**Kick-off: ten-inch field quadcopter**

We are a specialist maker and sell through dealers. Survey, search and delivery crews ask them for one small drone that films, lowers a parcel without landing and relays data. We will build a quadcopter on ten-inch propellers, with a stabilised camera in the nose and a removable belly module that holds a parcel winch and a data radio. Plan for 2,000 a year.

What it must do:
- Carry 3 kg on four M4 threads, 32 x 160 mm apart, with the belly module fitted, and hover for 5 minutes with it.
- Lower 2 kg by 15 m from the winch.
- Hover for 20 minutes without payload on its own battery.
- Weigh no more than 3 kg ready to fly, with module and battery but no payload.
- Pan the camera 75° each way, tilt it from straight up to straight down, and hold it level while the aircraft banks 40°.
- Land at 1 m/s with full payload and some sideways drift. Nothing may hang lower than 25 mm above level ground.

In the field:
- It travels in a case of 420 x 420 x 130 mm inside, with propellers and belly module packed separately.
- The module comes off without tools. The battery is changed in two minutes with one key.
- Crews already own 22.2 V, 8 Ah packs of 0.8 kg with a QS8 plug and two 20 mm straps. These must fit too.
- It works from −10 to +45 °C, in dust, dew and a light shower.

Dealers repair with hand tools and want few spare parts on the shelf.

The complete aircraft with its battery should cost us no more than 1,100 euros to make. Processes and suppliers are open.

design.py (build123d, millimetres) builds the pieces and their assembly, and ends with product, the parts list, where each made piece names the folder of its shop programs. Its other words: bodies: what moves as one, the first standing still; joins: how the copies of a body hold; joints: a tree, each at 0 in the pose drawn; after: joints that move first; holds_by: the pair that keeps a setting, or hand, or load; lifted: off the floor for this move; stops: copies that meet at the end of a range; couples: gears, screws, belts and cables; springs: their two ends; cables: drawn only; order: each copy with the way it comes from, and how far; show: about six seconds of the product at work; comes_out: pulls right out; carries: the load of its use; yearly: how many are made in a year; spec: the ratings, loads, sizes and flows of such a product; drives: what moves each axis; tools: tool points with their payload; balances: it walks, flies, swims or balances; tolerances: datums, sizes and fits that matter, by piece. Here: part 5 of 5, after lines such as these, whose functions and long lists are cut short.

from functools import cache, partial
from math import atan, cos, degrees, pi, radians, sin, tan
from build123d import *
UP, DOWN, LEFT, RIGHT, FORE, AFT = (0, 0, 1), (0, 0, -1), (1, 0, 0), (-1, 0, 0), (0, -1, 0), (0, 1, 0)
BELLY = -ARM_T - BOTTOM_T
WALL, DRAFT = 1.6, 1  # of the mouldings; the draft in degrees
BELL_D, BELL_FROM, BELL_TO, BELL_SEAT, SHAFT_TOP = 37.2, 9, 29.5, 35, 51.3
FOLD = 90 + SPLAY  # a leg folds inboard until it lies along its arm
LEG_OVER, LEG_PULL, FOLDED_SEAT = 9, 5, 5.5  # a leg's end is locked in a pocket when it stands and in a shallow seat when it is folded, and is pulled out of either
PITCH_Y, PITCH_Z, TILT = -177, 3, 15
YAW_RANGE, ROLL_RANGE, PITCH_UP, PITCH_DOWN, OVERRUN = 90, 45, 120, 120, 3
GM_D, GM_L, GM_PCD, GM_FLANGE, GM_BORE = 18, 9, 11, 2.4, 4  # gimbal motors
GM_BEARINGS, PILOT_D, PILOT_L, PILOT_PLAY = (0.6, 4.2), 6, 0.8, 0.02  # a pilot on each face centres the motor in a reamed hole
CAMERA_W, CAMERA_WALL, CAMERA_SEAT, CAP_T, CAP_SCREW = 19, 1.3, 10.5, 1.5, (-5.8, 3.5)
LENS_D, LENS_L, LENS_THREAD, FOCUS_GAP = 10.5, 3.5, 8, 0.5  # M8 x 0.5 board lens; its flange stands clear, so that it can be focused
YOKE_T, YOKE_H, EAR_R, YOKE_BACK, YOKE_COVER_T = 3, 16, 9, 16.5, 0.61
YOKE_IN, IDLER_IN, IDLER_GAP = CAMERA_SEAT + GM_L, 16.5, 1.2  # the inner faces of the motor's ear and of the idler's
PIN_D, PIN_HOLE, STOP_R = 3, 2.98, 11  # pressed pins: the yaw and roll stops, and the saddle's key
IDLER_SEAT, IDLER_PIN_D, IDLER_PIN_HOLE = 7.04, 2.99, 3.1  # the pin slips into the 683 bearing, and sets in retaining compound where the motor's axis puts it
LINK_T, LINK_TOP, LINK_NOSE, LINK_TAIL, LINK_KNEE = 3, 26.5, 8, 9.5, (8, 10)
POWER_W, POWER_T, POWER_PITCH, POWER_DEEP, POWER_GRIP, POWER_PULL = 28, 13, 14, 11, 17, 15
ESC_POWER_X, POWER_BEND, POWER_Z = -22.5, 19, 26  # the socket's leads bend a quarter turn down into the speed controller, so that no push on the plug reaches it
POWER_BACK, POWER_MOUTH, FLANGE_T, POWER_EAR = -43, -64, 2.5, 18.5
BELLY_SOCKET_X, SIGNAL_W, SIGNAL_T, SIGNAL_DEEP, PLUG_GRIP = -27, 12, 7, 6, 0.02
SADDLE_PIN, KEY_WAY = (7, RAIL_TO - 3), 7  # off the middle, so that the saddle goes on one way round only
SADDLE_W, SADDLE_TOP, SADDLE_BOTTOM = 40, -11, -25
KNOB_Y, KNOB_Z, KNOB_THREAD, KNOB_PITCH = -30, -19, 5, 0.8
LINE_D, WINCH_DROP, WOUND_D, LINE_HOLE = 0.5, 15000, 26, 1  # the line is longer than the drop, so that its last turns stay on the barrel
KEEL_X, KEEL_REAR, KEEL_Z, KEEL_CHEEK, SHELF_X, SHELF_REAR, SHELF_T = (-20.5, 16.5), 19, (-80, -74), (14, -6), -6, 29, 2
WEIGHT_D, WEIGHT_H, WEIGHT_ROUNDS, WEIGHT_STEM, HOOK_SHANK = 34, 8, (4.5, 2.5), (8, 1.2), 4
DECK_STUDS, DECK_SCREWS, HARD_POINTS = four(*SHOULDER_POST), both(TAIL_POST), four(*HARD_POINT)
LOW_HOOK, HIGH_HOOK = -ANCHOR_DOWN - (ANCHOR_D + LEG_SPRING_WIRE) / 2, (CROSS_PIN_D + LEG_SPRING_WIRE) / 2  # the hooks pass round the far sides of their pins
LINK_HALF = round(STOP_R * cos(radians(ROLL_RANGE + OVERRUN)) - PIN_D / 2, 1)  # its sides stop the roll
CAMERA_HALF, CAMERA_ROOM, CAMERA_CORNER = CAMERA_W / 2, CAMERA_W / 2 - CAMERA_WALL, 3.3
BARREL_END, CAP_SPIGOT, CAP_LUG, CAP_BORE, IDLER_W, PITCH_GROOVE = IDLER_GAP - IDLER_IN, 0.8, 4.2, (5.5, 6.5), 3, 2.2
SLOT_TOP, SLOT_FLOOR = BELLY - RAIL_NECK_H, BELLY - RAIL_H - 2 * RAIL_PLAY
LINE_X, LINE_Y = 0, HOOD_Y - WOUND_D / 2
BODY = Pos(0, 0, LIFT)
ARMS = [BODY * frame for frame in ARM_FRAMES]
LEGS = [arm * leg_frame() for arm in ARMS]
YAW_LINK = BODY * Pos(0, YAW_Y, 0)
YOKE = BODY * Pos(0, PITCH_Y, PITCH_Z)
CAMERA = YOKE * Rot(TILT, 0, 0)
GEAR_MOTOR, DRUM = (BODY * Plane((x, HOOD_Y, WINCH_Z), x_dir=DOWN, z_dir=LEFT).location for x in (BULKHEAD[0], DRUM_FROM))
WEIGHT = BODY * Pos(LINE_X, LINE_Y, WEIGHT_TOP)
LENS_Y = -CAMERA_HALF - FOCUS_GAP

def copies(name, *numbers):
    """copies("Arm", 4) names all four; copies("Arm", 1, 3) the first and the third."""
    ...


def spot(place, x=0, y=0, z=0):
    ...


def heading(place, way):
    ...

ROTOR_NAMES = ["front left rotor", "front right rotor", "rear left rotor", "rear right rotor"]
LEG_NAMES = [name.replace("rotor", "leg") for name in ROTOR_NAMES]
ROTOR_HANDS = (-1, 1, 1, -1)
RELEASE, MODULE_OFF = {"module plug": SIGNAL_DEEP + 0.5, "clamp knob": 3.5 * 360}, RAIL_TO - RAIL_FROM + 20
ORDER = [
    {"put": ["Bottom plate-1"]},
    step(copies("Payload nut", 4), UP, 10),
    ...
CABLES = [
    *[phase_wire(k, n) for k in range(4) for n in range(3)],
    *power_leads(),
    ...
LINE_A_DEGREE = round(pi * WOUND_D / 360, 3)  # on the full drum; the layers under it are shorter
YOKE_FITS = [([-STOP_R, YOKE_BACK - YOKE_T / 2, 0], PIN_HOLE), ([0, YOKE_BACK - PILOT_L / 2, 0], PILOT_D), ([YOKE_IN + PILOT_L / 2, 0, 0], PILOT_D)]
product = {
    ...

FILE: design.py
    "joints": [
        *[{"name": name, "type": "hinge", "on": "frame", "moves": name, "at": spot(arm, z=BELL_SEAT), "axis": [0, 0, hand]} for name, arm, hand in zip(ROTOR_NAMES, ARMS, ROTOR_HANDS)],
        {"name": "gimbal yaw", "type": "hinge", "on": "frame", "moves": "yaw link", "at": spot(YAW_LINK, z=LINK_TOP), "axis": list(UP), "range": [-YAW_RANGE, YAW_RANGE]},
        {"name": "gimbal roll", "type": "hinge", "on": "yaw link", "moves": "yoke", "at": spot(YOKE, y=YOKE_BACK), "axis": list(AFT), "range": [-ROLL_RANGE, ROLL_RANGE]},
        {"name": "gimbal pitch", "type": "hinge", "on": "yoke", "moves": "camera", "at": spot(YOKE), "axis": list(LEFT), "range": [-PITCH_UP - TILT, PITCH_DOWN - TILT]},
        {"name": "winch", "type": "hinge", "on": "belly module", "moves": "drum", "at": spot(DRUM), "axis": list(LEFT), "range": [0, round(WINCH_DROP / LINE_A_DEGREE)], "lifted": True},
        {"name": "hook", "type": "cord", "on": "belly module", "moves": "hook", "at": spot(BODY, LINE_X, LINE_Y, KEEL_Z[0]), "axis": list(DOWN), "range": [0, WINCH_DROP], "lifted": True},
        {"name": "module plug", "type": "slide", "on": "frame", "moves": "module plug", "at": spot(BODY, BELLY_SOCKET_X, 0, BELLY), "axis": list(DOWN),
         "range": [0, RELEASE["module plug"]], "comes_out": True, "holds_by": ["Module plug-1", "Belly socket-1"]},
        {"name": "battery plug", "type": "slide", "on": "frame", "moves": "battery plug", "at": spot(BODY, POWER_MOUTH, 0, POWER_Z), "axis": list(RIGHT),
         "range": [0, POWER_PULL], "comes_out": True, "holds_by": ["Battery plug-1", "Power socket-1"]},
        {"name": "clamp knob", "type": "screw", "on": "belly module", "moves": "clamp knob", "at": spot(BODY, SADDLE_W / 2, KNOB_Y, KNOB_Z), "axis": list(LEFT), "pitch": KNOB_PITCH,
         "range": [0, 12 * 360], "comes_out": True, "holds_by": ["Clamp knob-1", "Rail-1"]},
        {"name": "belly module", "type": "slide", "on": "frame", "moves": "belly module", "at": spot(BODY, z=SLOT_TOP), "axis": list(AFT), "range": [0, MODULE_OFF],
         "comes_out": True, "holds_by": ["Clamp knob-1", "Rail-1"], "after": RELEASE},
        # For transport each leg is pulled out of its pocket and folded by hand; the rear ones fold with the belly module off.
        *[{"name": name, "type": "hinge", "on": "frame", "moves": f"{name} pin", "at": spot(leg), "axis": heading(leg, AFT), "range": [0, FOLD], "lifted": True, "holds_by": [f"Leg bracket-{k}", f"Leg-{k}"],
           "after": {f"{name} lock": LEG_PULL, **({**RELEASE, "belly module": MODULE_OFF} if k > 2 else {})}} for k, (name, leg) in enumerate(zip(LEG_NAMES, LEGS), 1)],
        *[{"name": f"{name} lock", "type": "slide", "on": f"{name} pin", "moves": name, "at": spot(leg), "axis": heading(leg, DOWN), "range": [0, LEG_PULL], "lifted": True,
           "holds_by": [f"Leg bracket-{k}", f"Leg-{k}"]} for k, (name, leg) in enumerate(zip(LEG_NAMES, LEGS), 1)],
    ],
    "couples": [{"follows": "hook", "drive": "winch", "ratio": LINE_A_DEGREE, "drum": "Winch line-1"}],
    "springs": [{"copy": f"Leg spring-{k}", "from": [name, spot(leg, z=LOW_HOOK)], "to": [f"{name} pin", spot(leg, z=HIGH_HOOK)]} for k, (name, leg) in enumerate(zip(LEG_NAMES, LEGS), 1)],
    "stops": [{"joint": "belly module", "at": 0, "between": ["Saddle-1", "Rail-1"]},
              *[{"joint": f"{name} lock", "at": end, "between": [f"Leg-{k}", f"{stop}-{k}"]} for k, name in enumerate(LEG_NAMES, 1) for end, stop in ((0, "Leg bracket"), (LEG_PULL, "Leg cross pin"))],
              *[{"joint": name, "at": end, "between": [f"Leg-{k}", f"Leg bracket-{k}"]} for k, name in enumerate(LEG_NAMES, 1) for end in (0, FOLD)]],
    "drives": [
        *[{"joint": name, "by": [f"Motor stator-{k}", f"Motor bell-{k}"], "rated": 0.26, "peak": 0.62, "speed": 20000 * 6} for k, name in enumerate(ROTOR_NAMES, 1)],
        *[{"joint": f"gimbal {name}", "by": [f"Gimbal motor stator-{k}", f"Gimbal motor rotor-{k}"], "rated": 0.0045, "peak": 0.008, "speed": 300} for k, name in enumerate(("yaw", "roll", "pitch"), 1)],
        {"joint": "winch", "by": ["Winch motor-1", "Winch shaft-1"], "rated": 0.3, "peak": 0.6, "speed": 180 * 6, "brake": True},
    ],
    "tools": [{"on": "Lens barrel-1", "at": spot(CAMERA, y=LENS_Y - LENS_L), "payload_kg": 0},
              {"on": "Hook-1", "at": spot(WEIGHT, z=-WEIGHT_H - 10), "payload_kg": 2},
              *[{"on": nut, "at": spot(BODY, x, y, BELLY), "payload_kg": 3 / 4} for nut, (x, y) in zip(copies("Payload nut", 4), HARD_POINTS)]],
    "balances": True,
    "carries": [{"on": copies("Payload nut", 4), "newtons": 30}, {"on": ["Saddle-1"], "newtons": 30}, {"on": ["Hook-1"], "newtons": 20}],
    "cables": CABLES,
    "tolerances": {
        "Camera cap": {"general": "ISO 2768-mK", "datums": [[CAP_T - CAMERA_HALF, CAMERA_HALF - WALL / 2, 0]], "features": [{"at": [BARREL_END + IDLER_W / 2, 0, 0], "d": IDLER_SEAT, "size": "H8"}]},
        "Yoke": {"general": "ISO 2768-mK", "datums": [[YOKE_IN, -GM_PCD / 2, 0]], "features": [{"at": at, "d": d, "size": "H7"} for at, d in YOKE_FITS]},
        "Camera housing": {"general": "ISO 2768-mK", "datums": [[CAMERA_SEAT, GM_PCD / 2, 0]], "features": [{"at": [CAMERA_SEAT - 1, 0, 0], "d": PILOT_D, "size": "H7"}]},
        "Saddle": {"general": "ISO 2768-mK", "datums": [[0, 0, SLOT_FLOOR]], "features": [{"at": [*SADDLE_PIN, SADDLE_BOTTOM + 1], "d": PIN_HOLE, "size": "H7"}]},
        "Yaw link": {"general": "ISO 2768-mK", "datums": [[LINK_HALF - 1, 0, LINK_TOP]], "features": [{"at": [0, STOP_R, LINK_TOP - LINK_T / 2], "d": PIN_HOLE, "size": "H7"}]},
    },
    "order": ORDER,
    "show": [
        {"move": {**dict.fromkeys(ROTOR_NAMES, turns * 360), "gimbal yaw": yaw, "gimbal roll": roll, "gimbal pitch": pitch, "winch": winch}, "seconds": 1, "steady": True}
        for turns, yaw, roll, pitch, winch in ((1, 0, 0, -60, 0), (3, 55, 0, 10, 0), (6, -55, 0, 30, 60), (8, 0, 0, 75, 140), (10, 0, 25, 20, 70), (12, 0, -25, 0, 0))
    ],
    "spec": {"grams": 2700, "volts": 22.2, "watts": 390, "run_hours": 0.33, "use": "drone, outdoor", "celsius": [-10, 45],
             "loads": [load for k, arm in enumerate(ARMS, 1) for load in (
                 {"on": f"Foot-{k}", "newtons": 140, "way": list(UP)},  # a touchdown at 1 m/s with the payload
                 {"on": f"Foot-{k}", "newtons": 70, "way": heading(arm, AFT)},  # and its drift, across the arm
                 {"on": f"Motor base-{k}", "newtons": 40, "way": list(UP)})]},  # full thrust
}
